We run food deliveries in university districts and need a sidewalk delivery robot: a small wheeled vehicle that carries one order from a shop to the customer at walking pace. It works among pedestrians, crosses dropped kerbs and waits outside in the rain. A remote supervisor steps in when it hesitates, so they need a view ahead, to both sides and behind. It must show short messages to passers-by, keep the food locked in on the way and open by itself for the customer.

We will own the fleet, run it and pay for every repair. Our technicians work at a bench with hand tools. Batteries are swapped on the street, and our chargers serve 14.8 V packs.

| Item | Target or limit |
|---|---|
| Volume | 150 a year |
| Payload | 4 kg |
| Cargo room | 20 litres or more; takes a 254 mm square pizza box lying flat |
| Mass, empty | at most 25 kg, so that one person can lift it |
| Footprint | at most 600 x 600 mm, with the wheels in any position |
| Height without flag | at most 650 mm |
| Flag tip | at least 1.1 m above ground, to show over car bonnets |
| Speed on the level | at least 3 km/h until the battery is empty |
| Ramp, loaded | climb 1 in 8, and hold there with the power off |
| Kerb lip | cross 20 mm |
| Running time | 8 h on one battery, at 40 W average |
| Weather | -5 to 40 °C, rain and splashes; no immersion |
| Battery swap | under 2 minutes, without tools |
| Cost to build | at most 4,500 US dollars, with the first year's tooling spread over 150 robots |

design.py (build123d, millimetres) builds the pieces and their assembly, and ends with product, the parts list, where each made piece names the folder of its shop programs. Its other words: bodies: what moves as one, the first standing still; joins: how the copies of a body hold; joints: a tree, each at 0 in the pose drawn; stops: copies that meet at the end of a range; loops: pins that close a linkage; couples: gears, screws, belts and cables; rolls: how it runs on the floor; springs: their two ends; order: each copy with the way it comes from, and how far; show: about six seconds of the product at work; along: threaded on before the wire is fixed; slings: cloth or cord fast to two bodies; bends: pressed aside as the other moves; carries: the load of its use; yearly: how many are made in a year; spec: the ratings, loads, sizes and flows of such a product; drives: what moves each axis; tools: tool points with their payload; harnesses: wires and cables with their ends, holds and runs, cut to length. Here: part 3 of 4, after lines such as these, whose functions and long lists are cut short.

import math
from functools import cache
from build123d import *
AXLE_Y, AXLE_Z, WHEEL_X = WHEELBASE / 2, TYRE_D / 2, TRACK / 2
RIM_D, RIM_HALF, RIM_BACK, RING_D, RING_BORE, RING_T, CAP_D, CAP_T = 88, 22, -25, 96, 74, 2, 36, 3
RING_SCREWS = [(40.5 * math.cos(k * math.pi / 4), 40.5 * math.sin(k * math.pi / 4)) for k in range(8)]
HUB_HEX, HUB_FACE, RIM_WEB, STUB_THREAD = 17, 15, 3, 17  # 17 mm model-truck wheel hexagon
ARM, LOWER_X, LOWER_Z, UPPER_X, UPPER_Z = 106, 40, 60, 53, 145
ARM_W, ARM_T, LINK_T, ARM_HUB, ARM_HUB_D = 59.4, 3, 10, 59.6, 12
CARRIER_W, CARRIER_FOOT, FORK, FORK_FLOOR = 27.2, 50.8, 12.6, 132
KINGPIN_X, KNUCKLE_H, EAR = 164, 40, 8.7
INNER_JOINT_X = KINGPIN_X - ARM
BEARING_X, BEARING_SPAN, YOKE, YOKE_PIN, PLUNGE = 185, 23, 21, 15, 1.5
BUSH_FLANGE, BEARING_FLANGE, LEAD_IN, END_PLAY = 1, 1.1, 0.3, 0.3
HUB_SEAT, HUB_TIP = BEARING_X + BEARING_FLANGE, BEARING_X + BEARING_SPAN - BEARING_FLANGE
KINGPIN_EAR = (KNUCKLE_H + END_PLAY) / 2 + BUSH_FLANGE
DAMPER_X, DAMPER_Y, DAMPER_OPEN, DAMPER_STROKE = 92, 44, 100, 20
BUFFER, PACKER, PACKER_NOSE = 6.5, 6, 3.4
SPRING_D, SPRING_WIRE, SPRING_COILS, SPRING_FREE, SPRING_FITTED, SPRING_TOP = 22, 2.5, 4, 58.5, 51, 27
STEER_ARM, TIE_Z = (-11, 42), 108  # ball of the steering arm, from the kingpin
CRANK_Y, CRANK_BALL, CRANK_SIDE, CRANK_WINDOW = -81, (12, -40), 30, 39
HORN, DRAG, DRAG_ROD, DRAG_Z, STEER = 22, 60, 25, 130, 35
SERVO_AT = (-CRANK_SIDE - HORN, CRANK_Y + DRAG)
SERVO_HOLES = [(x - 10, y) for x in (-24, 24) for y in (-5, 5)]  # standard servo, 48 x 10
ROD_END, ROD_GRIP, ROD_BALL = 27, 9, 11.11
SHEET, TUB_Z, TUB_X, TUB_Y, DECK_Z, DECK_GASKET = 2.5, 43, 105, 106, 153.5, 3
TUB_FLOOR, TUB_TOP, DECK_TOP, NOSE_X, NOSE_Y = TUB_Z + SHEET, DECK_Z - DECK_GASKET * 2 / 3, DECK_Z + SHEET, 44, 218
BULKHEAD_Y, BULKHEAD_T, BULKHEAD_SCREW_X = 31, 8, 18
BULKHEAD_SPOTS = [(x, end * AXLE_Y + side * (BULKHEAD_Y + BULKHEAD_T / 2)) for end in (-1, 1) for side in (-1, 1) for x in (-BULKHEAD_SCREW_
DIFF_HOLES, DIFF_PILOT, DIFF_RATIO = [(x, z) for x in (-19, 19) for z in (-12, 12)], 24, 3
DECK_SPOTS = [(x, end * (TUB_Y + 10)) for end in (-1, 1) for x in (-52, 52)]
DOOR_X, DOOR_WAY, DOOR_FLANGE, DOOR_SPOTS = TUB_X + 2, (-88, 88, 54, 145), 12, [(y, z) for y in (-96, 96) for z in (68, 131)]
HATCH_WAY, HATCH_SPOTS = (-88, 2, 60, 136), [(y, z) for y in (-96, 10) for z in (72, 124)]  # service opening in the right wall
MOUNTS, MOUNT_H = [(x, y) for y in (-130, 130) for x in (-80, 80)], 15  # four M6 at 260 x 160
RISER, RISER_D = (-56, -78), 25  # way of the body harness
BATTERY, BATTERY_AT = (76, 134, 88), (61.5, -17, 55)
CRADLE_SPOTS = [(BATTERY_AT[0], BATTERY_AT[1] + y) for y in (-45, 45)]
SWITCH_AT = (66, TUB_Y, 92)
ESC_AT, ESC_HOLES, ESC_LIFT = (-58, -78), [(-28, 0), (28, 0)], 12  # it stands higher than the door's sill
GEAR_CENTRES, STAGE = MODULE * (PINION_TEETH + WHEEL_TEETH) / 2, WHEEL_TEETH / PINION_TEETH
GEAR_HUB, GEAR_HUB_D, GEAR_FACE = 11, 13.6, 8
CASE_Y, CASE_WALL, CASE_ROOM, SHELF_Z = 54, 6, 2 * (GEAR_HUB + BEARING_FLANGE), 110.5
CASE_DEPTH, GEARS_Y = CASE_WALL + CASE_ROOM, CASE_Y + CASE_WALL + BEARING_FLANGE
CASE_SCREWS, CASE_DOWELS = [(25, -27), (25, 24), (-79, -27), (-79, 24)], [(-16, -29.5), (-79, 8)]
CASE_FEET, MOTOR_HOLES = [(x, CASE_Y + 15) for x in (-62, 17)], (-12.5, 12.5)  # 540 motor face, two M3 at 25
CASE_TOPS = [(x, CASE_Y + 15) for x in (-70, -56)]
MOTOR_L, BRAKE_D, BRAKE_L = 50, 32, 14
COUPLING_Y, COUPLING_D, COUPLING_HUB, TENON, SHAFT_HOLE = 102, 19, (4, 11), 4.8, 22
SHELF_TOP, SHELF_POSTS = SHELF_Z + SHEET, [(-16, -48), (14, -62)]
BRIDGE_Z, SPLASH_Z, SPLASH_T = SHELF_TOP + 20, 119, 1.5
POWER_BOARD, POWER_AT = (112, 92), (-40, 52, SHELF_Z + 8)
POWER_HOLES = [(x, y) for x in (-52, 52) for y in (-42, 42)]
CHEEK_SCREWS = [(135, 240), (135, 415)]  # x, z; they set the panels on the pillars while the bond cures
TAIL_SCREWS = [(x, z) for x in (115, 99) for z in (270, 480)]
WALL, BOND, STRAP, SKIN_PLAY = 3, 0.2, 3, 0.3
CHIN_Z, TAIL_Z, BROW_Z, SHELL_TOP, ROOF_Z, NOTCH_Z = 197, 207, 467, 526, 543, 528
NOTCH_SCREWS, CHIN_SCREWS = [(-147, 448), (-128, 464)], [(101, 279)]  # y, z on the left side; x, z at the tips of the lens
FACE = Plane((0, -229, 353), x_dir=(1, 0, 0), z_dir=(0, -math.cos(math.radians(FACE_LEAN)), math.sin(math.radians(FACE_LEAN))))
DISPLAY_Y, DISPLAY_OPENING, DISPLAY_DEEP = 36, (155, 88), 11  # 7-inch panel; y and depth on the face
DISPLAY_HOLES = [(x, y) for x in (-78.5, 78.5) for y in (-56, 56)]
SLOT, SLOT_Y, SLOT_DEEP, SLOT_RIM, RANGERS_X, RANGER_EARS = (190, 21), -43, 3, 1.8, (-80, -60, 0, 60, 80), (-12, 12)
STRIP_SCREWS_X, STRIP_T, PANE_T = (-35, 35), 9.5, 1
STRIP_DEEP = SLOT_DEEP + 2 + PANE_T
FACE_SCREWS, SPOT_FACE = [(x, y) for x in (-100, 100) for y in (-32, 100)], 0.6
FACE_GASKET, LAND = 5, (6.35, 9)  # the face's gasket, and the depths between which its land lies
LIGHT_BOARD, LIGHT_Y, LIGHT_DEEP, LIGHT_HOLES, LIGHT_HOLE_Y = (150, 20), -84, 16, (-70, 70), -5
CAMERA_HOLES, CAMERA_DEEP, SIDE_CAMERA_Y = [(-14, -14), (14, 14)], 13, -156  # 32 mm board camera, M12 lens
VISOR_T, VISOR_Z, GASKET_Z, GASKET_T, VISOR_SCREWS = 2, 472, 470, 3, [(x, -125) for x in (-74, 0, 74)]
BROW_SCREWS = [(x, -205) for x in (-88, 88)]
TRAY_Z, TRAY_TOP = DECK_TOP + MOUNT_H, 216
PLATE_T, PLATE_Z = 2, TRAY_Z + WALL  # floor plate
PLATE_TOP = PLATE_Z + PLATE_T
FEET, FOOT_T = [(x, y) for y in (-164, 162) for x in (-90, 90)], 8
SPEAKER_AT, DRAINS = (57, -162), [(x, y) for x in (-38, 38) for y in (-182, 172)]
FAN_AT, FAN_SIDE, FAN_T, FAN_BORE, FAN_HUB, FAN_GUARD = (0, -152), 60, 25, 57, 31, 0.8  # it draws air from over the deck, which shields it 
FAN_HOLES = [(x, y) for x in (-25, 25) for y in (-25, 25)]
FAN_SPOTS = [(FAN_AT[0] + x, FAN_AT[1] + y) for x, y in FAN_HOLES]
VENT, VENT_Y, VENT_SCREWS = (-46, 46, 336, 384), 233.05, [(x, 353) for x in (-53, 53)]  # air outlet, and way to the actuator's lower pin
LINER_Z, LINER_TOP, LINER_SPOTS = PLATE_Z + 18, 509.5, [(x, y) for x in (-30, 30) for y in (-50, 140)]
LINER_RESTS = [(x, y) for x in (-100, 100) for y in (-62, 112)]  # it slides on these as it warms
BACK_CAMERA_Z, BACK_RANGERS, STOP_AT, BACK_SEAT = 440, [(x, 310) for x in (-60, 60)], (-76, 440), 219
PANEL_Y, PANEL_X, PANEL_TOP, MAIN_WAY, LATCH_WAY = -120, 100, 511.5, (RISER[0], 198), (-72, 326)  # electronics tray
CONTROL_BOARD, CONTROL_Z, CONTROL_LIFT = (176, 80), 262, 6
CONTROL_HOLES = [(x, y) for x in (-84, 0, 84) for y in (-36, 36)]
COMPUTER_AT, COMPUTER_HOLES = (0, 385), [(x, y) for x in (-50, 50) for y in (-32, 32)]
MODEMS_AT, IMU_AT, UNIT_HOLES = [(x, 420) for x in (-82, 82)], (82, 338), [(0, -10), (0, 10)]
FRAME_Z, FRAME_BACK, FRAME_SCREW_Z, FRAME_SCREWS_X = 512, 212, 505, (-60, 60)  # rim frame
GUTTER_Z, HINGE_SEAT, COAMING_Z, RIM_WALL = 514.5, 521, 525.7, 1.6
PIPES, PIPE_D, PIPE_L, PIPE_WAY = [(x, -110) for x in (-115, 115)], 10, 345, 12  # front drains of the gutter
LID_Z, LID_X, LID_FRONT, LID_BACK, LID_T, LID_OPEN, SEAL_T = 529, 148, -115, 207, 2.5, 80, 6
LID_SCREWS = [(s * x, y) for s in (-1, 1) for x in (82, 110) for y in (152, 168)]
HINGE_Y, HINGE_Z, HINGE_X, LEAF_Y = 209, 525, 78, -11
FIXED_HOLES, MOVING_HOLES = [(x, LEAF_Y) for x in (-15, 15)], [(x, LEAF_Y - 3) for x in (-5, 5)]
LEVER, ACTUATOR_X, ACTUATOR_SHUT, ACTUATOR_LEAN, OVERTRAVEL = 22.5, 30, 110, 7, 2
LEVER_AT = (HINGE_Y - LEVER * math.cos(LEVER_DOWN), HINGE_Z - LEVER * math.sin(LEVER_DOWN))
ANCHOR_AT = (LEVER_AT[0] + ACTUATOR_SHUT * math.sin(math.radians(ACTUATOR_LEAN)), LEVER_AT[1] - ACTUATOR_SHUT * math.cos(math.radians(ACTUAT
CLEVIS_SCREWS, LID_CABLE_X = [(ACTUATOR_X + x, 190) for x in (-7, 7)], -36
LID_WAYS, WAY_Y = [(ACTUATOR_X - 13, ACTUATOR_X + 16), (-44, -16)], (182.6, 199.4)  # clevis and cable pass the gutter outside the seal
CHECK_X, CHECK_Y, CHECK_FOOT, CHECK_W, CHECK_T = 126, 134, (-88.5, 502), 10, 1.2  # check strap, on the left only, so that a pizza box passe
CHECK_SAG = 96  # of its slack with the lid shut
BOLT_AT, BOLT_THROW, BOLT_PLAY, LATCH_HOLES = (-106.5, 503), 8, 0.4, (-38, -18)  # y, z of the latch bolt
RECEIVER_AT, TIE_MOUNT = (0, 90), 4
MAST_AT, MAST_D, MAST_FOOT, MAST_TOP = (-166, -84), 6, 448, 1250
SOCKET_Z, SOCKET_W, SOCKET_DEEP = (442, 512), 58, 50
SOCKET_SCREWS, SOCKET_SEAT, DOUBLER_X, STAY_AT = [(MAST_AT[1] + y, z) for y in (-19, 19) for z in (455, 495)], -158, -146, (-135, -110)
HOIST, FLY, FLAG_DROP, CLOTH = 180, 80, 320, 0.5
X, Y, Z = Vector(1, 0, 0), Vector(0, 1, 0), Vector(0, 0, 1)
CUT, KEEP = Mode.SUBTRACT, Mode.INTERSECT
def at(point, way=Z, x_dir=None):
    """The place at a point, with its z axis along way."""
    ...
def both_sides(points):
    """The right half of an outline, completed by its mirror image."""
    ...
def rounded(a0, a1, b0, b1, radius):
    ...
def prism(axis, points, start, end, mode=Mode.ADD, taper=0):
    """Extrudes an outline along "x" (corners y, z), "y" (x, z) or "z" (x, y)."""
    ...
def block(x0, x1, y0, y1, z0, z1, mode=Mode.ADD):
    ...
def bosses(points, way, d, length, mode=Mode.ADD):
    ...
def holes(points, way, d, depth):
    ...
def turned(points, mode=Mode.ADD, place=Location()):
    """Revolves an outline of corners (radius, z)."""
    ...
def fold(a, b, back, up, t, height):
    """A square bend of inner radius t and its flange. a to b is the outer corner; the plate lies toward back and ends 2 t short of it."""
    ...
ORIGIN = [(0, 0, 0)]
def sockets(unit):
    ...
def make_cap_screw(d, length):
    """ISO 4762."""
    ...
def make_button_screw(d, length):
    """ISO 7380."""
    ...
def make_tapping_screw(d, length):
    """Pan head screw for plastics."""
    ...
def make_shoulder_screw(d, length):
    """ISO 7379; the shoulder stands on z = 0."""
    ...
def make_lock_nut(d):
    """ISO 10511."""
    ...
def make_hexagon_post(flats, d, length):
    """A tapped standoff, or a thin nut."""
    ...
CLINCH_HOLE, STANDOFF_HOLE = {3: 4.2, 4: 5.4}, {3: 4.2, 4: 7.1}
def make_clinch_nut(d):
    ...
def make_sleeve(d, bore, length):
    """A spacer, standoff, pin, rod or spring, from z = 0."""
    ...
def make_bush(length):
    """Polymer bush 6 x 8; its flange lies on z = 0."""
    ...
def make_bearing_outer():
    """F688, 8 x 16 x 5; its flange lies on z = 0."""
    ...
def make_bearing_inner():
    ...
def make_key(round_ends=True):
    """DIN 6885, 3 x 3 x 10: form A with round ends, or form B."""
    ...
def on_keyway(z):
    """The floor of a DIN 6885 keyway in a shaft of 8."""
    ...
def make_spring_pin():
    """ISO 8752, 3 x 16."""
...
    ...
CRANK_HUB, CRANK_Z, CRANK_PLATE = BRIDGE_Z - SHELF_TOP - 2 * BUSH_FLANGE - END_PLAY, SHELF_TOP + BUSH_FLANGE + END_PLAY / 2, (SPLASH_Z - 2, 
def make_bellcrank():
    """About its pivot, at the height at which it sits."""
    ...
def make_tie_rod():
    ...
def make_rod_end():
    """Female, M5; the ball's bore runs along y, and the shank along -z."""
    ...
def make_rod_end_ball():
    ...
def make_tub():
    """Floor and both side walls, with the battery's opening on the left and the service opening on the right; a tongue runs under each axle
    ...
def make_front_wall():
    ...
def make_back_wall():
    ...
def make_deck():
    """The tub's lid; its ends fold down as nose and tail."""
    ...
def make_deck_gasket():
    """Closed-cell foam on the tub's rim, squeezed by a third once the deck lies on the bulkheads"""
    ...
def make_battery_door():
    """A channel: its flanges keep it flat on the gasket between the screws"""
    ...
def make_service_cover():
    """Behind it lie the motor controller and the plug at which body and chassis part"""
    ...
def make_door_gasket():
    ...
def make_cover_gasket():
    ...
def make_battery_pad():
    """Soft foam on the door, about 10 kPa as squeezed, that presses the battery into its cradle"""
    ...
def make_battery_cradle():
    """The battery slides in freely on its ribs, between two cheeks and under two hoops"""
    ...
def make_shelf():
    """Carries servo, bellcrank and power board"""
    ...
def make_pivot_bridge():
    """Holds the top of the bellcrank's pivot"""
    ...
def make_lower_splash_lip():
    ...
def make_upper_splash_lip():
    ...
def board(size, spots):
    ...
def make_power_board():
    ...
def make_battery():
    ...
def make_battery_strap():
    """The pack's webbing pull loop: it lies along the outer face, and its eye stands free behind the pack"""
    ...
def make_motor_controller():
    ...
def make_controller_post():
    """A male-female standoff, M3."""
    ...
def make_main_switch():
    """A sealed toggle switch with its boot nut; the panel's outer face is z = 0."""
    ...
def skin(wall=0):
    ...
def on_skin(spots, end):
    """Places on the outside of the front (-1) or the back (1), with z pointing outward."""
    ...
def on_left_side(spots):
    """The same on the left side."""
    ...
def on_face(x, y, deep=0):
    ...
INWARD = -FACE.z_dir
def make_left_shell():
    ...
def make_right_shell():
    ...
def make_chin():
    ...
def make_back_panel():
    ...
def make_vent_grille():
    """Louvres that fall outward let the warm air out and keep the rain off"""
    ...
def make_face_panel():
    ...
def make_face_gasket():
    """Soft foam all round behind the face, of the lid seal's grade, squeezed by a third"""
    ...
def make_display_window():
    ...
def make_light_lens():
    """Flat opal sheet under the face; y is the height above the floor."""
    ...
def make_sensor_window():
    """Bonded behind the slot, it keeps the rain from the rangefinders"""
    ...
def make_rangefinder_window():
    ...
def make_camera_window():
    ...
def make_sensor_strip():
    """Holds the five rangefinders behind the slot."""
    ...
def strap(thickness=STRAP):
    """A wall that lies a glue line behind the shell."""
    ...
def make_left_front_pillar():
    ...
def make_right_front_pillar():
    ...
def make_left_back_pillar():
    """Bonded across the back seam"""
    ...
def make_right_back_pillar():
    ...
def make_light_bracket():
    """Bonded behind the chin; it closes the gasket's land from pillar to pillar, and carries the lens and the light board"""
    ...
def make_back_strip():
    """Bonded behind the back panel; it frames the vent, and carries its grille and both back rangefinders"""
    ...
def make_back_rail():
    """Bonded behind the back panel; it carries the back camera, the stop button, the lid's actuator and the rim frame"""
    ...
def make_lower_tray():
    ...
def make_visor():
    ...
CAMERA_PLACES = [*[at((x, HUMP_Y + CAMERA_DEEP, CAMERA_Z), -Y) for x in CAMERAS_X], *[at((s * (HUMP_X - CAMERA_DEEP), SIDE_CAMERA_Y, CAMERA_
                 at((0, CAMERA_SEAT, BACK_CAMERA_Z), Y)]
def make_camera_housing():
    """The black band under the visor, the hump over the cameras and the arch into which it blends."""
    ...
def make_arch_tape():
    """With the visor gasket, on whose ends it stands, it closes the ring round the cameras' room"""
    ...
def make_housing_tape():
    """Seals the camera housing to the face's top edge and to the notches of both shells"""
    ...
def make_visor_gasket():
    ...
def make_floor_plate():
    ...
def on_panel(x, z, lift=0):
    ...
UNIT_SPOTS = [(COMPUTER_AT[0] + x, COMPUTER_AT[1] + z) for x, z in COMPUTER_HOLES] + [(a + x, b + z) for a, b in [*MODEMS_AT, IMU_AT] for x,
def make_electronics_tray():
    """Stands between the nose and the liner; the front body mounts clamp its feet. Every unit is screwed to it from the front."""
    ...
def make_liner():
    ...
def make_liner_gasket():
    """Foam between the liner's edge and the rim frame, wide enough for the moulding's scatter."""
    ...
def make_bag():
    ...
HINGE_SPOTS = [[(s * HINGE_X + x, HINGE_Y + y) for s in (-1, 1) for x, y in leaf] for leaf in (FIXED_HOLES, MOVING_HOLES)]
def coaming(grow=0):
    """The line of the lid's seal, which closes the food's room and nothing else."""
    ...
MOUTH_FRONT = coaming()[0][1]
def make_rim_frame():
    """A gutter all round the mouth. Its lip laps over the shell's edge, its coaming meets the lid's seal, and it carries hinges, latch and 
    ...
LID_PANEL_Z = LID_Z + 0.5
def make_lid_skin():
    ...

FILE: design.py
def make_lid_clevis():
    """Takes the actuator's rod in double shear, behind the lid's seal"""
    (y, z), front = LEVER_AT, WAY_Y[0] + 0.5
    with BuildPart() as clevis:
        prism("x", [(front, LID_PANEL_Z), (y + 3.3, LID_PANEL_Z), (y + 3.3, z), (y - 4.5, z), (front, z + 10, 6)], ACTUATOR_X - 12, ACTUATOR_X + 12)
        bosses([(ACTUATOR_X - 8, y, z)], X, 10.5, 16)
        prism("y", [(ACTUATOR_X + a, b) for a, b in both_sides([(8, z - 6), (8, z + 5), (12, z + 9), (12, LID_PANEL_Z)])], front, y + 6, KEEP)
        prism("y", rounded(ACTUATOR_X - 5.1, ACTUATOR_X + 5.1, z - 10, z + 5.5, 1.5), y - 12, y + 6, CUT)
        holes([(ACTUATOR_X - 8, y, z)], X, 4.2, 16)
        holes([(a, b, LID_PANEL_Z) for a, b in CLEVIS_SCREWS], -Z, 5, 9)
    return clevis.part


def make_check_strap():
    """Webbing from the mouth's front corner to the lid. It hangs in the box, and with the lid open is taut, doubled back over both screws, so that a knock never reaches the actuator"""
    (y, z), top, t = CHECK_FOOT, LID_PANEL_Z, CHECK_T
    front, back, low = MOUTH_FRONT + 0.8, CHECK_Y - 10, z - CHECK_SAG
    slope = math.atan2(top - t - low, back - front)
    under = [(y + 5, z), (front, z, 2.5), (front, low, 30), (back, top - t, 10), (CHECK_Y + 7, top - t)]
    over = [(CHECK_Y + 7, top), (back - t * math.tan(slope / 2), top, 10 + t), (front + t, low + t * (1 + math.sin(slope)) / math.cos(slope), 30 - t), (front + t, z - t, 2.5 - t), (y + 5, z - t)]
    with BuildPart() as webbing:
        prism("x", under + over, -CHECK_W / 2, CHECK_W / 2)
        holes([(0, y, z), (0, CHECK_Y, top)], -Z, 4.2, t)
    return webbing.part


def make_lid_panel():
    """The lid's inner plate; the latch's striker is bent down from it"""
    top, (y, z) = LID_PANEL_Z + PLATE_T, BOLT_AT
    with BuildPart() as panel:
        prism("z", both_sides([(120, y - 5, 6), (128, y + 4, 6), (LID_X - 6.2, y + 4, 4), (LID_X - 6.2, LID_BACK - 6.2, 38.8)]), LID_PANEL_Z, top)
        block(-40, 4.5, y - 6, y + 7, LID_Z, top, CUT)
        fold((0, y - 5, top), (0, y + 5, top), X, -Z, PLATE_T, top - z + 7)
        prism("x", rounded(y - 3, y + 3, z - 2 - BOLT_PLAY, z + 4, 1.5), 0, PLATE_T, CUT)  # on the bolt the seal stays squeezed by 30 %
        holes([(a, b, LID_PANEL_Z) for a, b in CLEVIS_SCREWS], Z, 4.5, PLATE_T)
        holes([(CHECK_X, CHECK_Y, LID_PANEL_Z)], Z, CLINCH_HOLE[4], PLATE_T)
        holes([(a, b, LID_PANEL_Z) for a, b in HINGE_SPOTS[1]], Z, 3.4, PLATE_T)
        holes([(a, b, LID_PANEL_Z) for a, b in LID_SCREWS], Z, STANDOFF_HOLE[3], PLATE_T)
        holes([(RECEIVER_AT[0] + a, RECEIVER_AT[1] + b, LID_PANEL_Z) for a, b in UNIT_HOLES], Z, 3.4, PLATE_T)
        prism("z", rounded(LID_CABLE_X - 9, LID_CABLE_X + 13, WAY_Y[0] - 1.4, 196.5, 5), LID_Z, top, CUT)  # way of the lid's cable
    return panel.part


def make_lid_pad():
    """Adhesive foam that bonds the front of the skin to the inner plate"""
    with BuildPart() as pad:
        prism("z", rounded(-110, 110, -96, -56, 5), LID_PANEL_Z + PLATE_T, LID_PANEL_Z + PLATE_T + 10)
    return pad.part


def make_lid_seal():
    """Soft polyurethane foam, of a grade that gives about 5 kPa as squeezed, so that the actuator shuts the lid on it"""
    with BuildPart() as seal:
        prism("z", coaming(4), LID_PANEL_Z - SEAL_T, LID_PANEL_Z)
        prism("z", coaming(-4.5), LID_PANEL_Z - SEAL_T, LID_PANEL_Z, CUT)
    return seal.part


def make_fixed_leaf():
    """Half of a cast hinge, with the pin, which is the x axis."""
    low = HINGE_SEAT - HINGE_Z
    with BuildPart() as leaf:
        for s in (-1, 1):
            block(s * 10.1, s * 19.5, LEAF_Y - 5, 0, low, low + 4)
            bosses([(s * 10.1, 0, 0)], X * s, 7, 9.4)
        bosses([(-12, 0, 0)], X, 3, 24)
        holes([(x, y, low) for x, y in FIXED_HOLES], Z, 3, 4)
    return leaf.part


def make_moving_leaf():
    top = LID_PANEL_Z - HINGE_Z
    with BuildPart() as leaf:
        prism("x", [(LEAF_Y - 7, top), (-6.2, top), (-2, 1.5), (-2, top - 4), (LEAF_Y - 7, top - 4)], -10, 10)
        bosses([(-10, 0, 0)], X, 7, 20)
        holes([(-10, 0, 0)], X, 3.06, 20)
        holes([(x, y, top) for x, y in MOVING_HOLES], -Z, 3, 4)
    return leaf.part


def make_actuator_case():
    """The lower eye is the origin, with its pin along x."""
    with BuildPart() as case:
        prism("x", [(-4.5, -4.5, 4), (4.5, -4.5, 4), (4.5, 10), (-4.5, 10)], -4, 4)
        prism("z", rounded(-4, 14, -9, 9, 3), 9, 46)
        prism("z", rounded(-4, 4, -6, 6, 1), 46, 52)
        prism("z", rounded(-6, 6, -6, 6, 2), 52, ACTUATOR_SHUT - 14)
        holes([(0, 0, 30 - OVERTRAVEL)], Z, 7.06, ACTUATOR_SHUT)
        holes([(-4, 0, 0)], X, 4.05, 8)
        sockets("Actuator case")
    return case.part


def make_actuator_rod():
    with BuildPart() as rod:
        bosses([(0, 0, 30)], Z, 7, ACTUATOR_SHUT - 33)
        bosses([(-4.8, 0, ACTUATOR_SHUT)], X, 9, 9.6)
        holes([(-5, 0, ACTUATOR_SHUT)], X, 4.05, 10)
    return rod.part


def make_latch_case():
    """A solenoid whose bolt runs along x through the origin."""
    back = PANEL_Y + PLATE_T + SHEET - BOLT_AT[0]
    with BuildPart() as case:
        block(-44, -3, back, 3.5, -9, 8)
        sockets("Latch solenoid")
        holes([(-16, 0, 0)], X, 4.06, 14)
        holes([(-26 - BOLT_THROW, 0, 0)], X, 5.06, 12 + BOLT_THROW)
        holes([(x, back, 0) for x in LATCH_HOLES], Y, 3, 4.5)
    return case.part


def make_latch_bolt():
    with BuildPart() as bolt:
        turned([(0, -26), (2.5, -26), (2.5, -14), (2, -14), (2, 4), (1.2, 5), (0, 5)], place=at((0, 0, 0), X))
    return bolt.part


# Flag

def make_mast_socket():
    """A plate that follows the shell, with a barrel for the mast."""
    (x, y), (low, high), half = MAST_AT, SOCKET_Z, SOCKET_W / 2
    with BuildPart() as socket:
        prism("x", [(y - half + 6, low, 10), (y + half - 6, low, 10), (y + half, low + 20, 20), (y + half, high, 8), (y - half, high, 8), (y - half, low + 20, 20)], x + 1.5, -150)
        fillet(socket.faces().sort_by(Axis.X)[0].edges(), 3)
        turned([(0, low + 1), (4, low + 1), (7, low + 14), (8, MAST_FOOT + SOCKET_DEEP, 2), (0, MAST_FOOT + SOCKET_DEEP)], place=Pos(x, y))
        add(Pos(-SKIN_PLAY, 0) * skin(), mode=CUT)
        holes([(x, y, MAST_FOOT)], Z, MAST_D + 0.2, high - low)
        holes([(-150, b, z) for b, z in SOCKET_SCREWS], -X, 4, 13)
    return socket.part


def make_mast_doubler():
    """Bonded behind the socket, it spreads the mast's load over the shell; its arm is screwed to the rim frame"""
    x, y = STAY_AT
    with BuildPart() as doubler:
        strap(STRAP + 1)
        prism("x", rounded(y - 8, MAST_AT[1] + 60, SOCKET_Z[0] - 10, FRAME_Z - 1, 5), -170, -130, KEEP)
        for rib, low in SOCKET_SCREWS[::2]:
            block(DOUBLER_X - 5, DOUBLER_X, rib - 5, rib + 5, low - 8, FRAME_Z - 8)
        prism("z", rounded(DOUBLER_X - 3, x + 6, y - 6, y + 6, 2), FRAME_Z - 11, FRAME_Z)
        holes([(x, y, FRAME_Z)], -Z, 2.3, 11)
        holes([(DOUBLER_X, b, z) for b, z in SOCKET_SCREWS], -X, 3.4, 12)
    return doubler.part


def make_pennant():
    """A triangle that hangs from its sleeve; the mast's tip is the origin."""
    r = MAST_D / 2 + 0.05
    with BuildPart() as pennant:
        prism("y", [(0, 0), (8, 0), (FLY / 2, -HOIST), (FLY, -FLAG_DROP, 1), (8, -HOIST - 12), (4, -HOIST), (0, -HOIST)], -r - CLOTH, -r)
        with Locations(Location((0, 0, -HOIST), (0, 0, -60))):
            Cylinder(r + CLOTH, HOIST, arc_size=330, align=None)
        holes(ORIGIN, -Z, 2 * r, HOIST)
    return pennant.part


# Electronics. Each unit's seat is z = 0; cameras, rangefinders and display look along +z.

def make_control_board():
    return board(CONTROL_BOARD, CONTROL_HOLES)


def make_light_board():
    return board(LIGHT_BOARD, [(x, LIGHT_HOLE_Y) for x in LIGHT_HOLES])


def make_display():
    with BuildPart() as display:
        block(-82.5, 82.5, -50, 50, 0, DISPLAY_DEEP - 4)
        prism("z", rounded(-82.5, 82.5, -60, 60, 3), -1.6, 0)
        block(-30, 30, -40, 0, -7, -1.6)
        holes([(x, y, 0) for x, y in DISPLAY_HOLES], -Z, 3.2, 2)
        sockets("Display")
    return display.part


def make_camera():
    with BuildPart() as camera:
        prism("z", rounded(-16.5, 16.5, -16.5, 16.5, 2), -1.6, 0)
        block(-8, 8, -8, 8, 0, 5)
        turned([(0, 5), (6, 5), (6, 9), (7, 9), (7, 13), (5, 13), (3, 14), (0, 14.3)])
        block(-5, 5, -12, -6, -6, -1.6)
        holes([(x, y, 0) for x, y in CAMERA_HOLES], -Z, 2.4, 2)
        sockets("Camera")
    return camera.part


def make_rangefinder():
    with BuildPart() as ranger:
        prism("z", rounded(-7, 7, -15, 15, 3), -1.6, 0)
        block(-7, 7, -8, 8, -7, -1.6)
        bosses(ORIGIN, Z, 9, STRIP_T - 0.5)
        holes([(0, y, 0) for y in RANGER_EARS], -Z, 2.4, 2)
        sockets("Rangefinder")
    return ranger.part


def make_computer():
    """An 87 x 50 module on its carrier, under a finned cooler with a fan."""
    with BuildPart() as computer:
        prism("z", rounded(-58, 58, -40, 40, 3), 0, 14)
        block(-43.5, 43.5, -25, 25, 14, 38)
        with Locations((0, 0, 38)):
            with GridLocations(1, 5, 1, 9):
                Box(87, 3, 28, mode=CUT)
        prism("z", rounded(-20, 20, -20, 20, 3), 28, 40)
        turned([(8, 33), (18.5, 33), (18.5, 40), (8, 40)], CUT)
        holes([(x, y, 0) for x, y in COMPUTER_HOLES], Z, 3.4, 14)
        sockets("Computer")
    return computer.part


def make_unit(name, width, length, height, tapped=False):
    """A cased module with two holes: right through it, or tapped in its base."""
    with BuildPart() as unit:
        prism("z", rounded(-width / 2, width / 2, -length / 2, length / 2, 3), 0, height)
        chamfer(unit.faces().sort_by(Axis.Z)[-1].edges(), 1)
        holes([(x, y, 0) for x, y in UNIT_HOLES], Z, *((3, 6) if tapped else (3.4, height)))
        sockets(name)
    return unit.part


def make_fan_frame():
    """It blows along +z, past the three struts that hold its motor."""
    half = FAN_SIDE / 2
    with BuildPart() as frame:
        for z in (0, FAN_T - 4):
            prism("z", rounded(-half, half, -half, half, 4), z, z + 4)
        bosses(ORIGIN, Z, FAN_SIDE - 0.4, FAN_T)
        bosses([(x, y, 0) for x, y in FAN_HOLES], Z, 7.5, FAN_T)
        holes(ORIGIN, Z, FAN_BORE, FAN_T)
        bosses([(0, 0, FAN_T)], -Z, FAN_HUB, 3)
        with Locations((0, 0, FAN_T - 1.5)), PolarLocations((FAN_HUB + FAN_BORE) / 4, 3, -90):
            Box((FAN_BORE - FAN_HUB) / 2 + 1, 3.8, 3)
        holes([(x, y, 0) for x, y in FAN_HOLES], Z, 4.3, FAN_T)
    return frame.part


def make_fan_guard():
    """Keeps leads and fingers out of the fan."""
    half = FAN_SIDE / 2
    with BuildPart() as guard:
        with BuildSketch():
            RectangleRounded(FAN_SIDE, FAN_SIDE, 4)
            for radius in (half - 2, half - 8.5, half - 15):
                Circle(radius, mode=CUT)
                Circle(radius - 5.3)
            for angle in (-45, 45):
                Rectangle(FAN_SIDE, 1.5, rotation=angle)
        extrude(amount=FAN_GUARD)
        holes([(x, y, 0) for x, y in FAN_HOLES], Z, 4.5, FAN_GUARD)
    return guard.part


def make_fan_rotor():
    with BuildPart() as rotor:
        bosses([(0, 0, 0.5)], Z, FAN_HUB, FAN_T - 3.9)
        with PolarLocations(19.5, 7), Locations(Location((0, 0, 11), (50, 0, 0))):
            Box(14, 20, 1)
    return rotor.part


def make_speaker():
    with BuildPart() as speaker:
        turned([(0, 4), (16, 1), (16, 0), (20, 0), (20, 3), (11, 9), (11, 16), (0, 16)])
    return speaker.part


def make_stop_switch():
    """A latching mushroom button on an M16 barrel; the panel's outer face is z = 0."""
    with BuildPart() as switch:
        turned([(0, -22), (8, -22), (8, 0), (10.5, 0), (10.5, 3), (6, 3), (6, 8), (12, 8), (12, 13, 3), (0, 14)])
    return switch.part


# Where the copies go. A corner is (side, end); its y runs from the axle toward the nearer end of the robot.

CORNERS = {"front left": (1, -1), "front right": (-1, -1), "rear left": (1, 1), "rear right": (-1, 1)}
ALL = list(CORNERS.values())
FRONT, REAR, BOTH = ALL[:2], ALL[2:], (-1, 1)


def spot(c, x, y=0, z=AXLE_Z):
    return Vector(c[0] * x, c[1] * (AXLE_Y + y), z)


def corner(c):
    return Location((0, c[1] * AXLE_Y, 0), (0, 0, 90 - 90 * c[0]))


def on_axle(c, x, way=1, x_dir=Z):
    return at(spot(c, x), X * c[0] * way, x_dir)


def on_pivot(c, x, y, z, way=1):
    return at(spot(c, x, y, z), Y * c[1] * way)


def damper_ends(c):
    return spot(c, UPPER_X, DAMPER_Y, UPPER_Z), spot(c, DAMPER_X, DAMPER_Y, LOWER_Z)


def on_damper(c, along=0):
    top, foot = damper_ends(c)
    way = (foot - top).normalized()
    return at(top + way * along, way, Y.cross(way))


def in_gearbox(shaft, y, way=1):
    """A place on the centre shaft (0), the layshaft (1) or the motor's axis (2)."""
    return at((-shaft * GEAR_CENTRES, y, AXLE_Z), Y * way, -X if shaft else X)


def upright(spots, z, way=1):
    return [at((x, y, z), Z * way) for x, y in spots]


def facing(x, y, deep=0, way=1):
    return at(on_face(x, y, deep), INWARD * -way)


def behind(place, spots, deep):
    """Places of screws that go into a unit's seat from the back."""
    return [place * at((x, y, -deep), -Z) for x, y in spots]


RODS = [*[(Vector(c[0] * CRANK_BALL[0], CRANK_Y + CRANK_BALL[1], TIE_Z), spot(c, KINGPIN_X + STEER_ARM[0], -STEER_ARM[1], TIE_Z)) for c in FRONT],
        (Vector(-CRANK_SIDE, CRANK_Y + DRAG, DRAG_Z), Vector(-CRANK_SIDE, CRANK_Y, DRAG_Z))]
ROD_ENDS = [(p, (q - p).normalized()) for a, b in RODS for p, q in ((a, b), (b, a))]

WHEEL_BEARINGS = [on_axle(c, x, way) for c in ALL for x, way in ((HUB_SEAT, -1), (HUB_TIP, 1))]
GEAR_BEARINGS = [in_gearbox(shaft, y, way) for y, way in ((CASE_Y + CASE_WALL, 1), (CASE_Y + CASE_DEPTH, -1)) for shaft in (0, 1)]
COUPLING_HUBS = [at((0, end * COUPLING_Y, AXLE_Z), Y * end * way, flat) for way, flat in ((-1, X), (1, Z)) for end in BOTH]
RANGER_PLACES = [*[facing(x, SLOT_Y, STRIP_DEEP + STRIP_T) for x in RANGERS_X], *[at((x, BACK_SEAT, z), Y) for x, z in BACK_RANGERS]]
SHELL_SCREWS = on_skin(both_sides(CHEEK_SCREWS + CHIN_SCREWS), -1) + on_skin(both_sides(TAIL_SCREWS), 1) + on_left_side(NOTCH_SCREWS)
SERVO = Pos(*SERVO_AT, SHELF_Z)
CONTROLLER, FAN = Pos(*ESC_AT, TUB_FLOOR + ESC_LIFT), Pos(*FAN_AT, PLATE_TOP)
POWER_SPOTS = [(POWER_AT[0] + x, POWER_AT[1] + y) for x, y in POWER_HOLES]
ACTUATOR = Location((ACTUATOR_X, *ANCHOR_AT), (ACTUATOR_LEAN, 0, 0))
RECEIVER = Pos(*RECEIVER_AT, LID_PANEL_Z + PLATE_T)


def on_shell(side, low, high, last=100):
    """Three places on the inside of a side shell, in a line from front to back."""
    run = Vector(0, last + 100, high - low)
    hits = [max(skin(WALL).find_intersection_points(Axis(Vector(0, -100, low) + run * k / 2, X)), key=lambda hit: hit[0].X * side) for k in range(3)]
    return [at(point - normal * 0.05, -normal, run - normal * run.dot(normal)) for point, normal in hits]


def on_back(x, z):
    point, normal = max(skin(WALL).find_intersection_points(Axis((x, 0, z), Y)), key=lambda hit: hit[0].Y)
    return at(point - normal * 0.05, -normal, -X)


TIE_MOUNTS = [*on_shell(-1, 255, 280, 120), *on_shell(-1, 290, 405, 120), *on_shell(-1, 325, 440, 120), *on_shell(-1, 360, 465, 120), *on_shell(1, 255, 280, 120), *on_shell(1, 290, 405, 120),
              at((LID_CABLE_X - 4, 140, LID_PANEL_Z + PLATE_T), Z, -Y), *[at((x, PANEL_Y + PLATE_T, z), Y, Z) for x, z in ((-30, 380), (5, 425))], on_back(-60, 477),
              at((SHEET - TUB_X, -28, 143), X, -Y), at((RISER[0], -102, PLATE_TOP), Z, -Y)]

if __name__ == "__main__":
    def copies(piece, places):
        return [place * piece for place in places]

    short_bush, long_bush, yoke, cross = make_bush(4), make_bush(8), make_yoke(), make_cross()
    bearing_outer, bearing_inner, mount_plate = make_bearing_outer(), make_bearing_inner(), make_mount_plate()
    m3x6, m3x8, m3x12, m4x10 = (make_button_screw(*size) for size in ((3, 6), (3, 8), (3, 12), (4, 10)))
    small_tapping, tapping, long_tapping = (make_tapping_screw(*size) for size in ((2.2, 6.5), (2.9, 9.5), (2.9, 13)))
    assembly = Compound(children=[
        make_tub(),  # Tub-1
        make_front_wall(),  # Front wall-1
        make_back_wall(),  # Back wall-1
        make_deck(),  # Deck-1
        Pos(0, 0, DECK_Z) * make_deck_gasket(),  # Deck gasket-1
        *copies(make_clinch_nut(4), [*upright(DECK_SPOTS, TUB_TOP - SHEET, -1), *[at((TUB_X - SHEET, y, z), -X) for y, z in DOOR_SPOTS], *[at((SHEET - TUB_X, y, z), X) for y, z in HATCH_SPOTS]]),  # Clinch nut
        *copies(m4x10, upright(BULKHEAD_SPOTS + CASE_FEET + SHELF_POSTS, TUB_Z, -1)),  # Floor screw
        *copies(m4x10, upright(BULKHEAD_SPOTS + DECK_SPOTS, DECK_TOP)),  # Deck screw
        Pos(*RISER, DECK_Z) * make_grommet(SHEET),  # Grommet-1
        Pos(*RISER, DECK_TOP) * make_sleeve(44, 32, MOUNT_H + 2),  # Riser sleeve-1
        Pos(*BATTERY_AT) * make_battery_cradle(),  # Battery cradle-1
        *copies(tapping, upright(CRADLE_SPOTS, TUB_Z, -1)),  # Cradle screw
        Pos(*BATTERY_AT) * make_battery(),  # Battery-1
        Pos(*BATTERY_AT) * make_battery_strap(),  # Battery strap-1
        make_battery_door(),  # Battery door-1
        at((DOOR_X, 0, 0), X) * make_door_gasket(),  # Door gasket-1
        at((DOOR_X, BATTERY_AT[1], BATTERY_AT[2] + BATTERY[2] / 2), -X) * make_battery_pad(),  # Battery pad-1
        *copies(make_thumb_screw(), [at((DOOR_X + PLATE_T, y, z), X) for y, z in DOOR_SPOTS]),  # Thumb screw
        make_service_cover(),  # Service cover-1
        at((DECK_GASKET - DOOR_X, 0, 0), X) * make_cover_gasket(),  # Cover gasket-1
        *copies(m4x10, [at((-DOOR_X - SHEET, y, z), -X) for y, z in HATCH_SPOTS]),  # Service screw
        at(SWITCH_AT, Y) * make_main_switch(),  # Main switch-1
        at(SWITCH_AT, Y) * make_hexagon_post(15, 12, 3),  # Main switch nut-1
        CONTROLLER * make_motor_controller(),  # Motor controller-1
        *copies(make_controller_post(), [CONTROLLER * Pos(x, y, -ESC_LIFT) for x, y in ESC_HOLES]),  # Controller post
        *copies(m3x8, behind(Pos(*ESC_AT, TUB_FLOOR), ESC_HOLES, SHEET)),  # Controller screw

        Pos(0, CASE_Y, AXLE_Z) * make_gear_case(),  # Gear case-1
        Pos(0, CASE_Y + CASE_DEPTH, AXLE_Z) * make_gear_cover(),  # Gear cover-1
        *copies(m3x12, [at((x, CASE_Y + CASE_DEPTH + CASE_WALL, AXLE_Z + z), Y) for x, z in CASE_SCREWS]),  # Cover screw
        *copies(make_sleeve(3, 0, 10), [at((x, CASE_Y + CASE_DEPTH - 5, AXLE_Z + z), Y) for x, z in CASE_DOWELS]),  # Dowel
        *copies(bearing_outer, GEAR_BEARINGS),  # Gear bearing outer
        *copies(bearing_inner, GEAR_BEARINGS),  # Gear bearing inner
        in_gearbox(2, CASE_Y) * make_motor_stator(),  # Motor stator-1
        in_gearbox(2, CASE_Y) * make_motor_rotor(),  # Motor rotor-1
        in_gearbox(2, CASE_Y - MOTOR_L, -1) * make_brake_body(),  # Brake body-1
        in_gearbox(2, CASE_Y - MOTOR_L, -1) * make_brake_disc(),  # Brake disc-1
        *copies(make_cap_screw(3, 10), [in_gearbox(2, CASE_Y + CASE_WALL) * Pos(0, y) for y in MOTOR_HOLES]),  # Motor screw
        in_gearbox(2, GEARS_Y + 1 - PINION_HUB) * make_motor_pinion(),  # Motor pinion-1
        in_gearbox(2, GEARS_Y + 1 - PINION_HUB / 2) * at((5, 0, 0), X) * make_sleeve(3, 0, -3),  # Set screw-1
        in_gearbox(1, GEARS_Y) * make_layshaft(),  # Layshaft-1
        in_gearbox(0, 0) * make_centre_shaft(),  # Centre shaft-1
        *copies(make_gear_wheel(), [in_gearbox(0, GEARS_Y + GEAR_HUB), in_gearbox(1, GEARS_Y)]),  # Gear wheel
        in_gearbox(0, GEARS_Y) * on_keyway(1.5 * GEAR_HUB) * make_key(False),  # Output key-1
        in_gearbox(1, GEARS_Y) * on_keyway(GEAR_HUB / 2) * make_key(),  # Key-1
        in_gearbox(0, GEARS_Y + END_PLAY / 2) * make_gear_spacer(),  # Gear spacer-1
        *copies(make_coupling_hub(), COUPLING_HUBS),  # Coupling hub
        *copies(make_sleeve(4, 0, -6), [hub * at((9, 0, sum(COUPLING_HUB) / 2), X) for hub in COUPLING_HUBS]),  # Coupling screw
        *copies(make_coupling_disc(), COUPLING_HUBS[:2]),  # Coupling disc
        *copies(make_sleeve(32, SHAFT_HOLE, 27), [at((0, end * TUB_Y, AXLE_Z), Y * end) for end in BOTH]),  # Shaft sleeve

        *copies(make_differential_case(), [Location((0, end * AXLE_Y, AXLE_Z), (0, 0, 90 + 90 * end)) for end in BOTH]),  # Differential case
        *copies(make_differential_pinion(), [at((0, end * AXLE_Y, AXLE_Z), -Y * end, Z) for end in BOTH]),  # Differential pinion
        *copies(make_differential_output(), [on_axle(c, 0) for c in ALL]),  # Differential output
        *copies(make_outer_bulkhead(), [Pos(0, end * (AXLE_Y + BULKHEAD_Y + BULKHEAD_T / 2)) for end in BOTH]),  # Outer bulkhead
        *copies(make_inner_bulkhead(), [Pos(0, end * (AXLE_Y - BULKHEAD_Y - BULKHEAD_T / 2)) for end in BOTH]),  # Inner bulkhead
        *copies(make_cap_screw(4, 16), [on_pivot((1, end), x, s * (BULKHEAD_Y + BULKHEAD_T), AXLE_Z + z, s) for end in BOTH for s in BOTH for x, z in DIFF_HOLES]),  # Differential screw
        *copies(yoke, [on_axle(c, INNER_JOINT_X, -1) for c in ALL]),  # Inner yoke
        *copies(cross, [on_axle(c, INNER_JOINT_X) for c in ALL]),  # Inner cross
        *copies(make_half_shaft(), [on_axle(c, INNER_JOINT_X, 1, Y) for c in ALL]),  # Half shaft
        *copies(cross, [on_axle(c, KINGPIN_X) for c in ALL]),  # Outer cross
        *copies(yoke, [on_axle(c, KINGPIN_X) for c in ALL]),  # Outer yoke
        *copies(make_spring_pin(), [at(spot(c, x, 0, AXLE_Z + 8)) for c in ALL for x in (INNER_JOINT_X - YOKE_PIN, KINGPIN_X + YOKE_PIN)]),  # Spring pin

        *copies(make_lower_arm(), [corner(ALL[0]), corner(ALL[3])]),  # Lower arm
        *copies(make_mirrored_lower_arm(), [corner(ALL[1]), corner(ALL[2])]),  # Mirrored lower arm
        *copies(make_upper_arm(), [corner(c) * Pos(UPPER_X, 0, UPPER_Z) for c in ALL]),  # Upper arm
        *copies(make_arm_hub(), [on_pivot(c, UPPER_X, 0, UPPER_Z) for c in ALL]),  # Arm hub
        *copies(make_upright(), [corner(c) for c in FRONT]),  # Upright
        *copies(make_hub_carrier(), [corner(c) for c in REAR]),  # Hub carrier
        *copies(make_knuckle(), [Location(spot(c, KINGPIN_X), (0, 90 - 90 * c[0], 0)) for c in FRONT]),  # Knuckle
        *copies(short_bush, [on_pivot(c, LOWER_X, s * ARM_W / 2, LOWER_Z, s) for c in ALL for s in BOTH]),  # Lower arm bush
        *copies(short_bush, [on_pivot(c, x, s * w / 2, UPPER_Z, s) for c in ALL for s in BOTH for x, w in ((UPPER_X, ARM_HUB), (UPPER_X + ARM, LINK_T))]),  # Upper arm bush
        *copies(long_bush, [on_pivot(c, LOWER_X + ARM, s * CARRIER_FOOT / 2, LOWER_Z, s) for c in ALL for s in BOTH]),  # Carrier bush
        *copies(long_bush, [at(spot(c, KINGPIN_X, 0, AXLE_Z + s * KINGPIN_EAR), -Z * s) for c in FRONT for s in BOTH]),  # Kingpin bush
        *copies(make_shoulder_screw(6, 10), [at(spot(c, KINGPIN_X, 0, AXLE_Z + s * KNUCKLE_H / 2), Z * s) for c in FRONT for s in BOTH]),  # Kingpin
        *copies(make_shoulder_screw(6, 70), [on_pivot(c, LOWER_X, -BULKHEAD_Y, LOWER_Z) for c in ALL]),  # Lower pivot
        *copies(make_shoulder_screw(6, 80), [on_pivot(c, UPPER_X, -BULKHEAD_Y, UPPER_Z) for c in ALL]),  # Upper pivot
        *copies(make_shoulder_screw(6, 60), [on_pivot(c, LOWER_X + ARM, -ARM_W / 2, LOWER_Z) for c in ALL]),  # Foot pivot
        *copies(make_shoulder_screw(6, 20), [corner(c) * at((UPPER_X + ARM, FORK / 2, UPPER_Z), -Y) for c in ALL]),  # Fork pivot
        *copies(make_shoulder_screw(6, 80), [on_pivot(c, DAMPER_X, -ARM_W / 2, LOWER_Z) for c in ALL]),  # Damper pivot
        *copies(make_lock_nut(5), [on_pivot(c, x, -ARM_W / 2, LOWER_Z, -1) for c in ALL for x in (LOWER_X + ARM, DAMPER_X)]),  # Pivot nut
        *copies(make_sleeve(10, 6.1, 8), [on_pivot(c, DAMPER_X, ARM_W / 2, LOWER_Z) for c in ALL]),  # Damper spacer
        *copies(make_damper_body(), [on_damper(c) for c in ALL]),  # Damper body
        *copies(make_damper_rod(), [on_damper(c) for c in ALL]),  # Damper rod
        *copies(make_spring(), [on_damper(c, SPRING_TOP) for c in ALL]),  # Spring
        *copies(make_spring_seat(), [on_damper(c, SPRING_TOP + SPRING_FITTED) for c in ALL]),  # Spring seat
        *copies(make_bump_packer(), [on_damper(c, SPRING_TOP + SPRING_FITTED - 3) for c in ALL]),  # Bump packer
        *copies(make_sleeve(13, 7, -BUFFER), [on_damper(c, SPRING_TOP + SPRING_FITTED - 3 - PACKER) for c in ALL]),  # Bump stop

        *copies(bearing_outer, WHEEL_BEARINGS),  # Wheel bearing outer
        *copies(bearing_inner, WHEEL_BEARINGS),  # Wheel bearing inner
        *copies(make_stub_axle(), [on_axle(c, BEARING_X) for c in ALL]),  # Stub axle
        *copies(make_rim(), [on_axle(c, WHEEL_X) for c in ALL]),  # Rim
        *copies(make_tyre(), [on_axle(c, WHEEL_X) for c in ALL]),  # Tyre
        *copies(make_tyre_insert(), [on_axle(c, WHEEL_X) for c in ALL]),  # Tyre insert
        *copies(make_bead_ring(), [on_axle(c, WHEEL_X + RIM_HALF) for c in ALL]),  # Bead ring
        *copies(small_tapping, [on_axle(c, WHEEL_X + RIM_HALF + RING_T) * Pos(x, y) for c in ALL for x, y in RING_SCREWS]),  # Ring screw
        *copies(make_hub_cap(), [on_axle(c, WHEEL_X + HUB_FACE + RIM_WEB) for c in ALL]),  # Hub cap
        *copies(make_lock_nut(8), [on_axle(c, WHEEL_X + HUB_FACE + RIM_WEB + CAP_T) for c in ALL]),  # Wheel nut

        make_shelf(),  # Shelf-1
        *copies(make_hexagon_post(7, 4, SHELF_Z - TUB_FLOOR), upright(SHELF_POSTS, TUB_FLOOR)),  # Shelf post
        *copies(m4x10, upright(CASE_TOPS, SHELF_TOP)),  # Shelf screw
        *copies(make_sleeve(7, 4.3, BRIDGE_Z - SHELF_TOP), upright(SHELF_POSTS, SHELF_TOP)),  # Bridge spacer
        make_pivot_bridge(),  # Pivot bridge-1
        *copies(make_cap_screw(4, 30), upright(SHELF_POSTS, BRIDGE_Z + SHEET)),  # Bridge screw
        at((0, SHEET + SPLASH_T - TUB_Y, SPLASH_Z), -Y) * make_lower_splash_lip(),  # Lower splash lip-1
        at((0, SHEET + SPLASH_T - TUB_Y, SPLASH_Z), -Y) * make_upper_splash_lip(),  # Upper splash lip-1
        SERVO * make_servo_case(),  # Servo case-1
        SERVO * make_servo_output(),  # Servo output-1
        SERVO * make_servo_horn(),  # Servo horn-1
        SERVO * Pos(0, 0, 14) * m3x8,  # Horn screw-1
        *copies(make_button_screw(3, 10), [SERVO * Pos(x, y, SHEET) for x, y in SERVO_HOLES]),  # Servo screw
        *copies(make_lock_nut(3), behind(SERVO, SERVO_HOLES, 2.5)),  # Servo nut
        Pos(0, CRANK_Y) * make_bellcrank(),  # Bellcrank-1
        *copies(long_bush, [at((0, CRANK_Y, CRANK_Z), -Z), at((0, CRANK_Y, CRANK_Z + CRANK_HUB))]),  # Bellcrank bush
        Pos(0, CRANK_Y, SHELF_Z) * make_shoulder_screw(6, 25),  # Bellcrank pivot-1
        at((0, CRANK_Y, SHELF_Z), -Z) * make_lock_nut(5),  # Bellcrank nut-1
        *copies(make_rod_end(), [at(p, -way, way.cross(Z)) for p, way in ROD_ENDS]),  # Rod end
        *copies(make_rod_end_ball(), [at(p, Y) for p, way in ROD_ENDS]),  # Rod end ball
        *copies(make_hexagon_post(8, 5, 2.7), [at(p + way * ROD_END, way, Z) for p, way in ROD_ENDS]),  # Jam nut
        *copies(make_tie_rod(), [at(p + way * (ROD_END - ROD_GRIP), way, Z) for p, way in ROD_ENDS[0:4:2]]),  # Tie rod
        at(RODS[2][0] - Y * (DRAG - DRAG_ROD) / 2, Y) * make_sleeve(5, 0, -DRAG_ROD),  # Drag rod-1
        *copies(make_sleeve(8, 5.1, TIE_Z - AXLE_Z - 8), [at(b - Z * 4, -Z) for a, b in RODS[:2]]),  # Ball spacer
        *copies(make_cap_screw(5, 35), [at(b + Z * 4) for a, b in RODS[:2]]),  # Knuckle bolt
        *copies(make_cap_screw(5, 16), [*[at(a - Z * 4, -Z) for a, b in RODS[:2]], *[at(p + Z * 4) for p in RODS[2]]]),  # Ball bolt
        Pos(*POWER_AT) * make_power_board(),  # Power board-1
        *copies(make_sleeve(4.2, 3, 8), [*upright(POWER_SPOTS, SHELF_Z), *[on_panel(x, CONTROL_Z + z, -PLATE_T) for x, z in CONTROL_HOLES]]),  # Board standoff
        *copies(m3x6, [*upright(POWER_SPOTS, POWER_AT[2] + 1.6), *[on_panel(x, CONTROL_Z + z, CONTROL_LIFT + 1.6) for x, z in CONTROL_HOLES]]),  # Board screw

        *copies(mount_plate, upright(MOUNTS, DECK_TOP)),  # Mount lower plate
        *copies(make_sleeve(19, 0, MOUNT_H - 4), upright(MOUNTS, DECK_TOP + 2)),  # Mount rubber
        *copies(mount_plate, upright(MOUNTS, TRAY_Z, -1)),  # Mount upper plate
        *copies(make_lock_nut(6), [*upright(MOUNTS, DECK_Z, -1), *upright(MOUNTS[:2], PLATE_TOP + PLATE_T), *upright(MOUNTS[2:], PLATE_TOP)]),  # Mount nut
        make_lower_tray(),  # Lower tray-1
        make_floor_plate(),  # Floor plate-1
        *copies(make_sleeve(4, 0, 16), upright(FEET, PLATE_Z)),  # Foot stud
        *copies(make_lock_nut(4), upright(FEET, PLATE_TOP + FOOT_T)),  # Foot nut
        *copies(make_sleeve(7.1, 4, LINER_Z - PLATE_Z), upright(LINER_SPOTS + LINER_RESTS, PLATE_Z)),  # Liner standoff
        Pos(*RISER, TRAY_Z) * make_grommet(PLATE_TOP - TRAY_Z),  # Floor grommet-1
        make_electronics_tray(),  # Electronics tray-1
        *copies(make_grommet(PLATE_T), [on_panel(*p, -PLATE_T) for p in (MAIN_WAY, LATCH_WAY)]),  # Tray grommet
        on_panel(0, CONTROL_Z, CONTROL_LIFT) * make_control_board(),  # Control board-1
        on_panel(*COMPUTER_AT) * make_computer(),  # Computer-1
        *copies(make_unit("Modem", 30, 62, 12), [on_panel(*p) for p in MODEMS_AT]),  # Modem
        on_panel(*IMU_AT) * make_unit("Inertial unit", 24, 30, 10),  # Inertial unit-1
        *copies(make_clinch_nut(3), [at((x, PANEL_Y + PLATE_T, z), Y) for x, z in UNIT_SPOTS]),  # Unit nut
        *copies(make_button_screw(3, 20), [on_panel(x, z, 14) for x, z in UNIT_SPOTS[:4]]),  # Computer screw
        *copies(make_button_screw(3, 16), [*[on_panel(x, z, 12) for x, z in UNIT_SPOTS[4:8]], *[on_panel(x, z, 10) for x, z in UNIT_SPOTS[8:]]]),  # Unit screw
        FAN * make_fan_frame(),  # Fan frame-1
        FAN * make_fan_rotor(),  # Fan rotor-1
        FAN * Pos(0, 0, FAN_T) * make_fan_guard(),  # Fan guard-1
        *copies(make_clinch_nut(4), upright(FAN_SPOTS, PLATE_Z, -1)),  # Fan nut
        *copies(make_cap_screw(4, 30), upright(FAN_SPOTS, PLATE_TOP + FAN_T + FAN_GUARD)),  # Fan screw
        Pos(*FAN_AT, DECK_TOP) * make_sleeve(80, 60, MOUNT_H + 2),  # Air filter-1
        Pos(*SPEAKER_AT, PLATE_TOP) * make_speaker(),  # Speaker-1

        make_left_shell(),  # Left shell-1
        make_right_shell(),  # Right shell-1
        make_chin(),  # Chin-1
        make_back_panel(),  # Back panel-1
        make_left_front_pillar(),  # Left front pillar-1
        make_right_front_pillar(),  # Right front pillar-1
        make_left_back_pillar(),  # Left back pillar-1
        make_right_back_pillar(),  # Right back pillar-1
        make_light_bracket(),  # Light bracket-1
        make_back_strip(),  # Back strip-1
        make_back_rail(),  # Back rail-1
        make_vent_grille(),  # Vent grille-1
        *copies(long_tapping, [at((x, VENT_Y + 2.5, z), Y) for x, z in VENT_SCREWS]),  # Grille screw
        *copies(make_tapping_screw(2.2, 9.5), SHELL_SCREWS),  # Shell screw
        make_face_panel(),  # Face panel-1
        facing(0, 0, LAND[0]) * make_face_gasket(),  # Face gasket-1
        *copies(long_tapping, [facing(x, y, SPOT_FACE) for x, y in FACE_SCREWS]),  # Face screw
        *copies(tapping, [facing(x, SLOT_Y, SLOT_DEEP) for x in STRIP_SCREWS_X]),  # Strip screw
        facing(0, DISPLAY_Y, 1.6) * make_display_window(),  # Display window-1
        facing(0, DISPLAY_Y, DISPLAY_DEEP) * make_display(),  # Display-1
        *copies(tapping, behind(facing(0, DISPLAY_Y, DISPLAY_DEEP), DISPLAY_HOLES, 1.6)),  # Display screw
        facing(0, SLOT_Y, STRIP_DEEP) * make_sensor_window(),  # Sensor window-1
        facing(0, SLOT_Y, STRIP_DEEP) * make_sensor_strip(),  # Sensor strip-1
        *copies(make_rangefinder_window(), [on_back(x, z) for x, z in BACK_RANGERS]),  # Rangefinder window
        on_back(0, BACK_CAMERA_Z) * make_camera_window(),  # Camera window-1
        *copies(make_rangefinder(), RANGER_PLACES),  # Rangefinder
        *copies(small_tapping, [p for place in RANGER_PLACES for p in behind(place, [(0, y) for y in RANGER_EARS], 1.6)]),  # Rangefinder screw
        facing(0, -FACE.origin.Z - 0.3) * make_light_lens(),  # Light lens-1
        facing(0, LIGHT_Y, LIGHT_DEEP + 1.6) * make_light_board(),  # Light board-1
        *copies(tapping, [facing(x, LIGHT_Y + LIGHT_HOLE_Y, LIGHT_DEEP + 1.6, -1) for x in LIGHT_HOLES]),  # Light screw
        at((STOP_AT[0], BACK_SEAT + 8, STOP_AT[1]), Y) * make_stop_switch(),  # Stop button-1
        at((STOP_AT[0], BACK_SEAT + 5, STOP_AT[1]), -Y) * make_hexagon_post(19, 16, 3),  # Stop button nut-1
        make_camera_housing(),  # Camera housing-1
        *copies(tapping, upright(BROW_SCREWS, GASKET_Z)),  # Housing screw
        *copies(make_camera(), CAMERA_PLACES),  # Camera
        *copies(small_tapping, [p for place in CAMERA_PLACES for p in behind(place, CAMERA_HOLES, 1.6)]),  # Camera screw
        make_visor_gasket(),  # Visor gasket-1
        make_arch_tape(),  # Arch tape-1
        make_housing_tape(),  # Housing tape-1
        make_visor(),  # Visor-1
        *copies(tapping, upright(VISOR_SCREWS, ROOF_Z)),  # Visor screw
        make_liner(),  # Liner-1
        *copies(m4x10, upright(LINER_SPOTS, LINER_Z + WALL)),  # Liner screw
        make_bag(),  # Inner bag-1
        make_liner_gasket(),  # Liner gasket-1
        *copies(make_sleeve(PIPE_D, PIPE_D - 2, -PIPE_L), upright(PIPES, FRAME_Z)),  # Drain pipe

        make_rim_frame(),  # Rim frame-1
        *copies(make_sleeve(5, 4, -8), [at((x, y, FRAME_SCREW_Z), way) for y, way in ((PANEL_Y + PLATE_T, -Y), (FRAME_BACK, Y)) for x in FRAME_SCREWS_X]),  # Rim insert
        *copies(m4x10, [on_panel(x, FRAME_SCREW_Z) for x in FRAME_SCREWS_X]),  # Front rim screw
        *copies(make_cap_screw(4, 16), [at((x, FRAME_BACK + 7, FRAME_SCREW_Z), Y) for x in FRAME_SCREWS_X]),  # Back rim screw
        *copies(make_fixed_leaf(), [Pos(s * HINGE_X, HINGE_Y, HINGE_Z) for s in BOTH]),  # Hinge fixed leaf
        *copies(make_moving_leaf(), [Pos(s * HINGE_X, HINGE_Y, HINGE_Z) for s in BOTH]),  # Hinge moving leaf
        *copies(m3x12, upright(HINGE_SPOTS[0], FRAME_Z, -1)),  # Hinge screw
        *copies(m3x6, upright(HINGE_SPOTS[1], LID_PANEL_Z + PLATE_T)),  # Leaf screw
        Pos(*STAY_AT, FRAME_Z + 5) * long_tapping,  # Stay screw-1
        ACTUATOR * make_actuator_case(),  # Actuator case-1
        ACTUATOR * make_actuator_rod(),  # Actuator rod-1
        at((ACTUATOR_X + 8, *ANCHOR_AT), -X) * make_shoulder_screw(4, 16),  # Anchor pin-1
        at((ACTUATOR_X + 8, *LEVER_AT), -X) * make_shoulder_screw(4, 16),  # Lever pin-1
        *copies(make_lock_nut(3), [at((ACTUATOR_X + 8, *ANCHOR_AT), X), at((ACTUATOR_X + 8, *LEVER_AT), X)]),  # Pin nut
        Pos(0, *BOLT_AT) * make_latch_case(),  # Latch solenoid-1
        Pos(0, *BOLT_AT) * make_latch_bolt(),  # Latch bolt-1
        *copies(m3x6, [on_panel(x, BOLT_AT[1], -PLATE_T) for x in LATCH_HOLES]),  # Latch screw
        make_lid_panel(),  # Lid panel-1

        make_lid_clevis(),  # Lid clevis-1
        *copies(make_sleeve(5, 4, -8), upright(CLEVIS_SCREWS, LID_PANEL_Z)),  # Clevis insert
        *copies(m4x10, upright(CLEVIS_SCREWS, LID_PANEL_Z + PLATE_T)),  # Clevis screw
        Pos(CHECK_X, 0) * make_check_strap(),  # Check strap-1
        at((CHECK_X, *CHECK_FOOT), -Z) * make_sleeve(5, 4, -8),  # Strap insert-1
        Pos(CHECK_X, CHECK_Y, LID_PANEL_Z + PLATE_T) * make_clinch_nut(4),  # Strap nut-1
        *copies(m4x10, [at((CHECK_X, y, z - CHECK_T), -Z) for y, z in (CHECK_FOOT, (CHECK_Y, LID_PANEL_Z))]),  # Strap screw
        make_lid_skin(),  # Lid skin-1
        make_lid_pad(),  # Lid pad-1
        make_lid_seal(),  # Lid seal-1
        *copies(make_sleeve(4.2, 3, 11), upright(LID_SCREWS, LID_PANEL_Z)),  # Lid standoff
        *copies(make_sleeve(7, 3.2, 0.5), upright(LID_SCREWS, ROOF_Z + 0.05)),  # Lid washer
        *copies(m3x8, upright(LID_SCREWS, ROOF_Z + 0.55)),  # Lid screw
        RECEIVER * make_unit("Satellite receiver", 44, 44, 14, True),  # Satellite receiver-1
        *copies(m3x6, behind(RECEIVER, UNIT_HOLES, PLATE_T)),  # Receiver screw
        *copies(make_tie_mount(), TIE_MOUNTS),  # Tie mount

        make_mast_socket(),  # Mast socket-1
        make_mast_doubler(),  # Mast doubler-1
        *copies(make_sleeve(4, 3, -4), [at((SOCKET_SEAT, y, z), X) for y, z in SOCKET_SCREWS]),  # Socket insert
        *copies(make_button_screw(3, 16), [at((DOUBLER_X, y, z), X) for y, z in SOCKET_SCREWS]),  # Socket screw
        Pos(*MAST_AT, MAST_FOOT) * make_sleeve(MAST_D, 0, MAST_TOP - MAST_FOOT),  # Mast-1
        Location((*MAST_AT, MAST_TOP), (0, 0, 25)) * make_pennant(),  # Pennant-1
        Pos(*MAST_AT, MAST_TOP - HOIST - 0.5) * make_sleeve(MAST_D + 1.5, MAST_D, -36),  # Flag collar-1
    ])


# Pieces

def made(material, finish, *names, **more):
    return {name: {"folder": name.lower().replace(" ", "_"), "material": material, "finish": finish, **more} for name in names}


def standard(what, *names, **more):
    return {name: {"bought": what, **more} for name in names}


def bought(what, material, finish, grams, *names, **more):
    return standard(what, *names, material=material, finish=finish, grams=grams, **more)


def threads(d, starts, way, length, male=False, pitch=None):
    pitch = pitch or {3: 0.5, 4: 0.7, 5: 0.8, 6: 1, 8: 1.25}[d]
    return [{"male": male, "d": d, "pitch": pitch, "from": Vector(p), "to": Vector(p) + way * length} for p in starts]


def base_threads(spots, depth=6):
    return threads(3, [(x, y, 0) for x, y in spots], Z, depth)


def shoulder_screw(d, length, *names):
    thread, grams = {4: (7, 1.1), 6: (9.5, 3.8)}[d]
    return bought(f"shoulder screw {d} x {length}, M{d - 1}, ISO 7379, 12.9, black zinc flake, thread lock", "alloy steel 12.9", "blackened steel", round(grams + 0.0062 * d * d * length, 1), *names,
                  threads=threads(d - 1, ORIGIN, -Z, thread, True))


SHEET_ALLOY, BAR_ALLOY, GEAR_STEEL, STAINLESS = "aluminium 5052-H32", "aluminium 6061-T6", "case-hardening steel 16MnCr5", "stainless steel 304"
POWDER, ANODISED, WHITE, BLACK = "#161616 paint", "#1b1b1d anodised", "#f4f4f1 paint", "#151517 plastic"
BEARING = "flanged ball bearing F688-2RS, 8 x 16 x 5, sealed"
MOTOR = "sensored brushless motor 3650, 14.8 V 180 W, 400 KV, 0.33 N m, with Hall encoder and spring-applied brake 0.15 N m, 12 V 4 W"
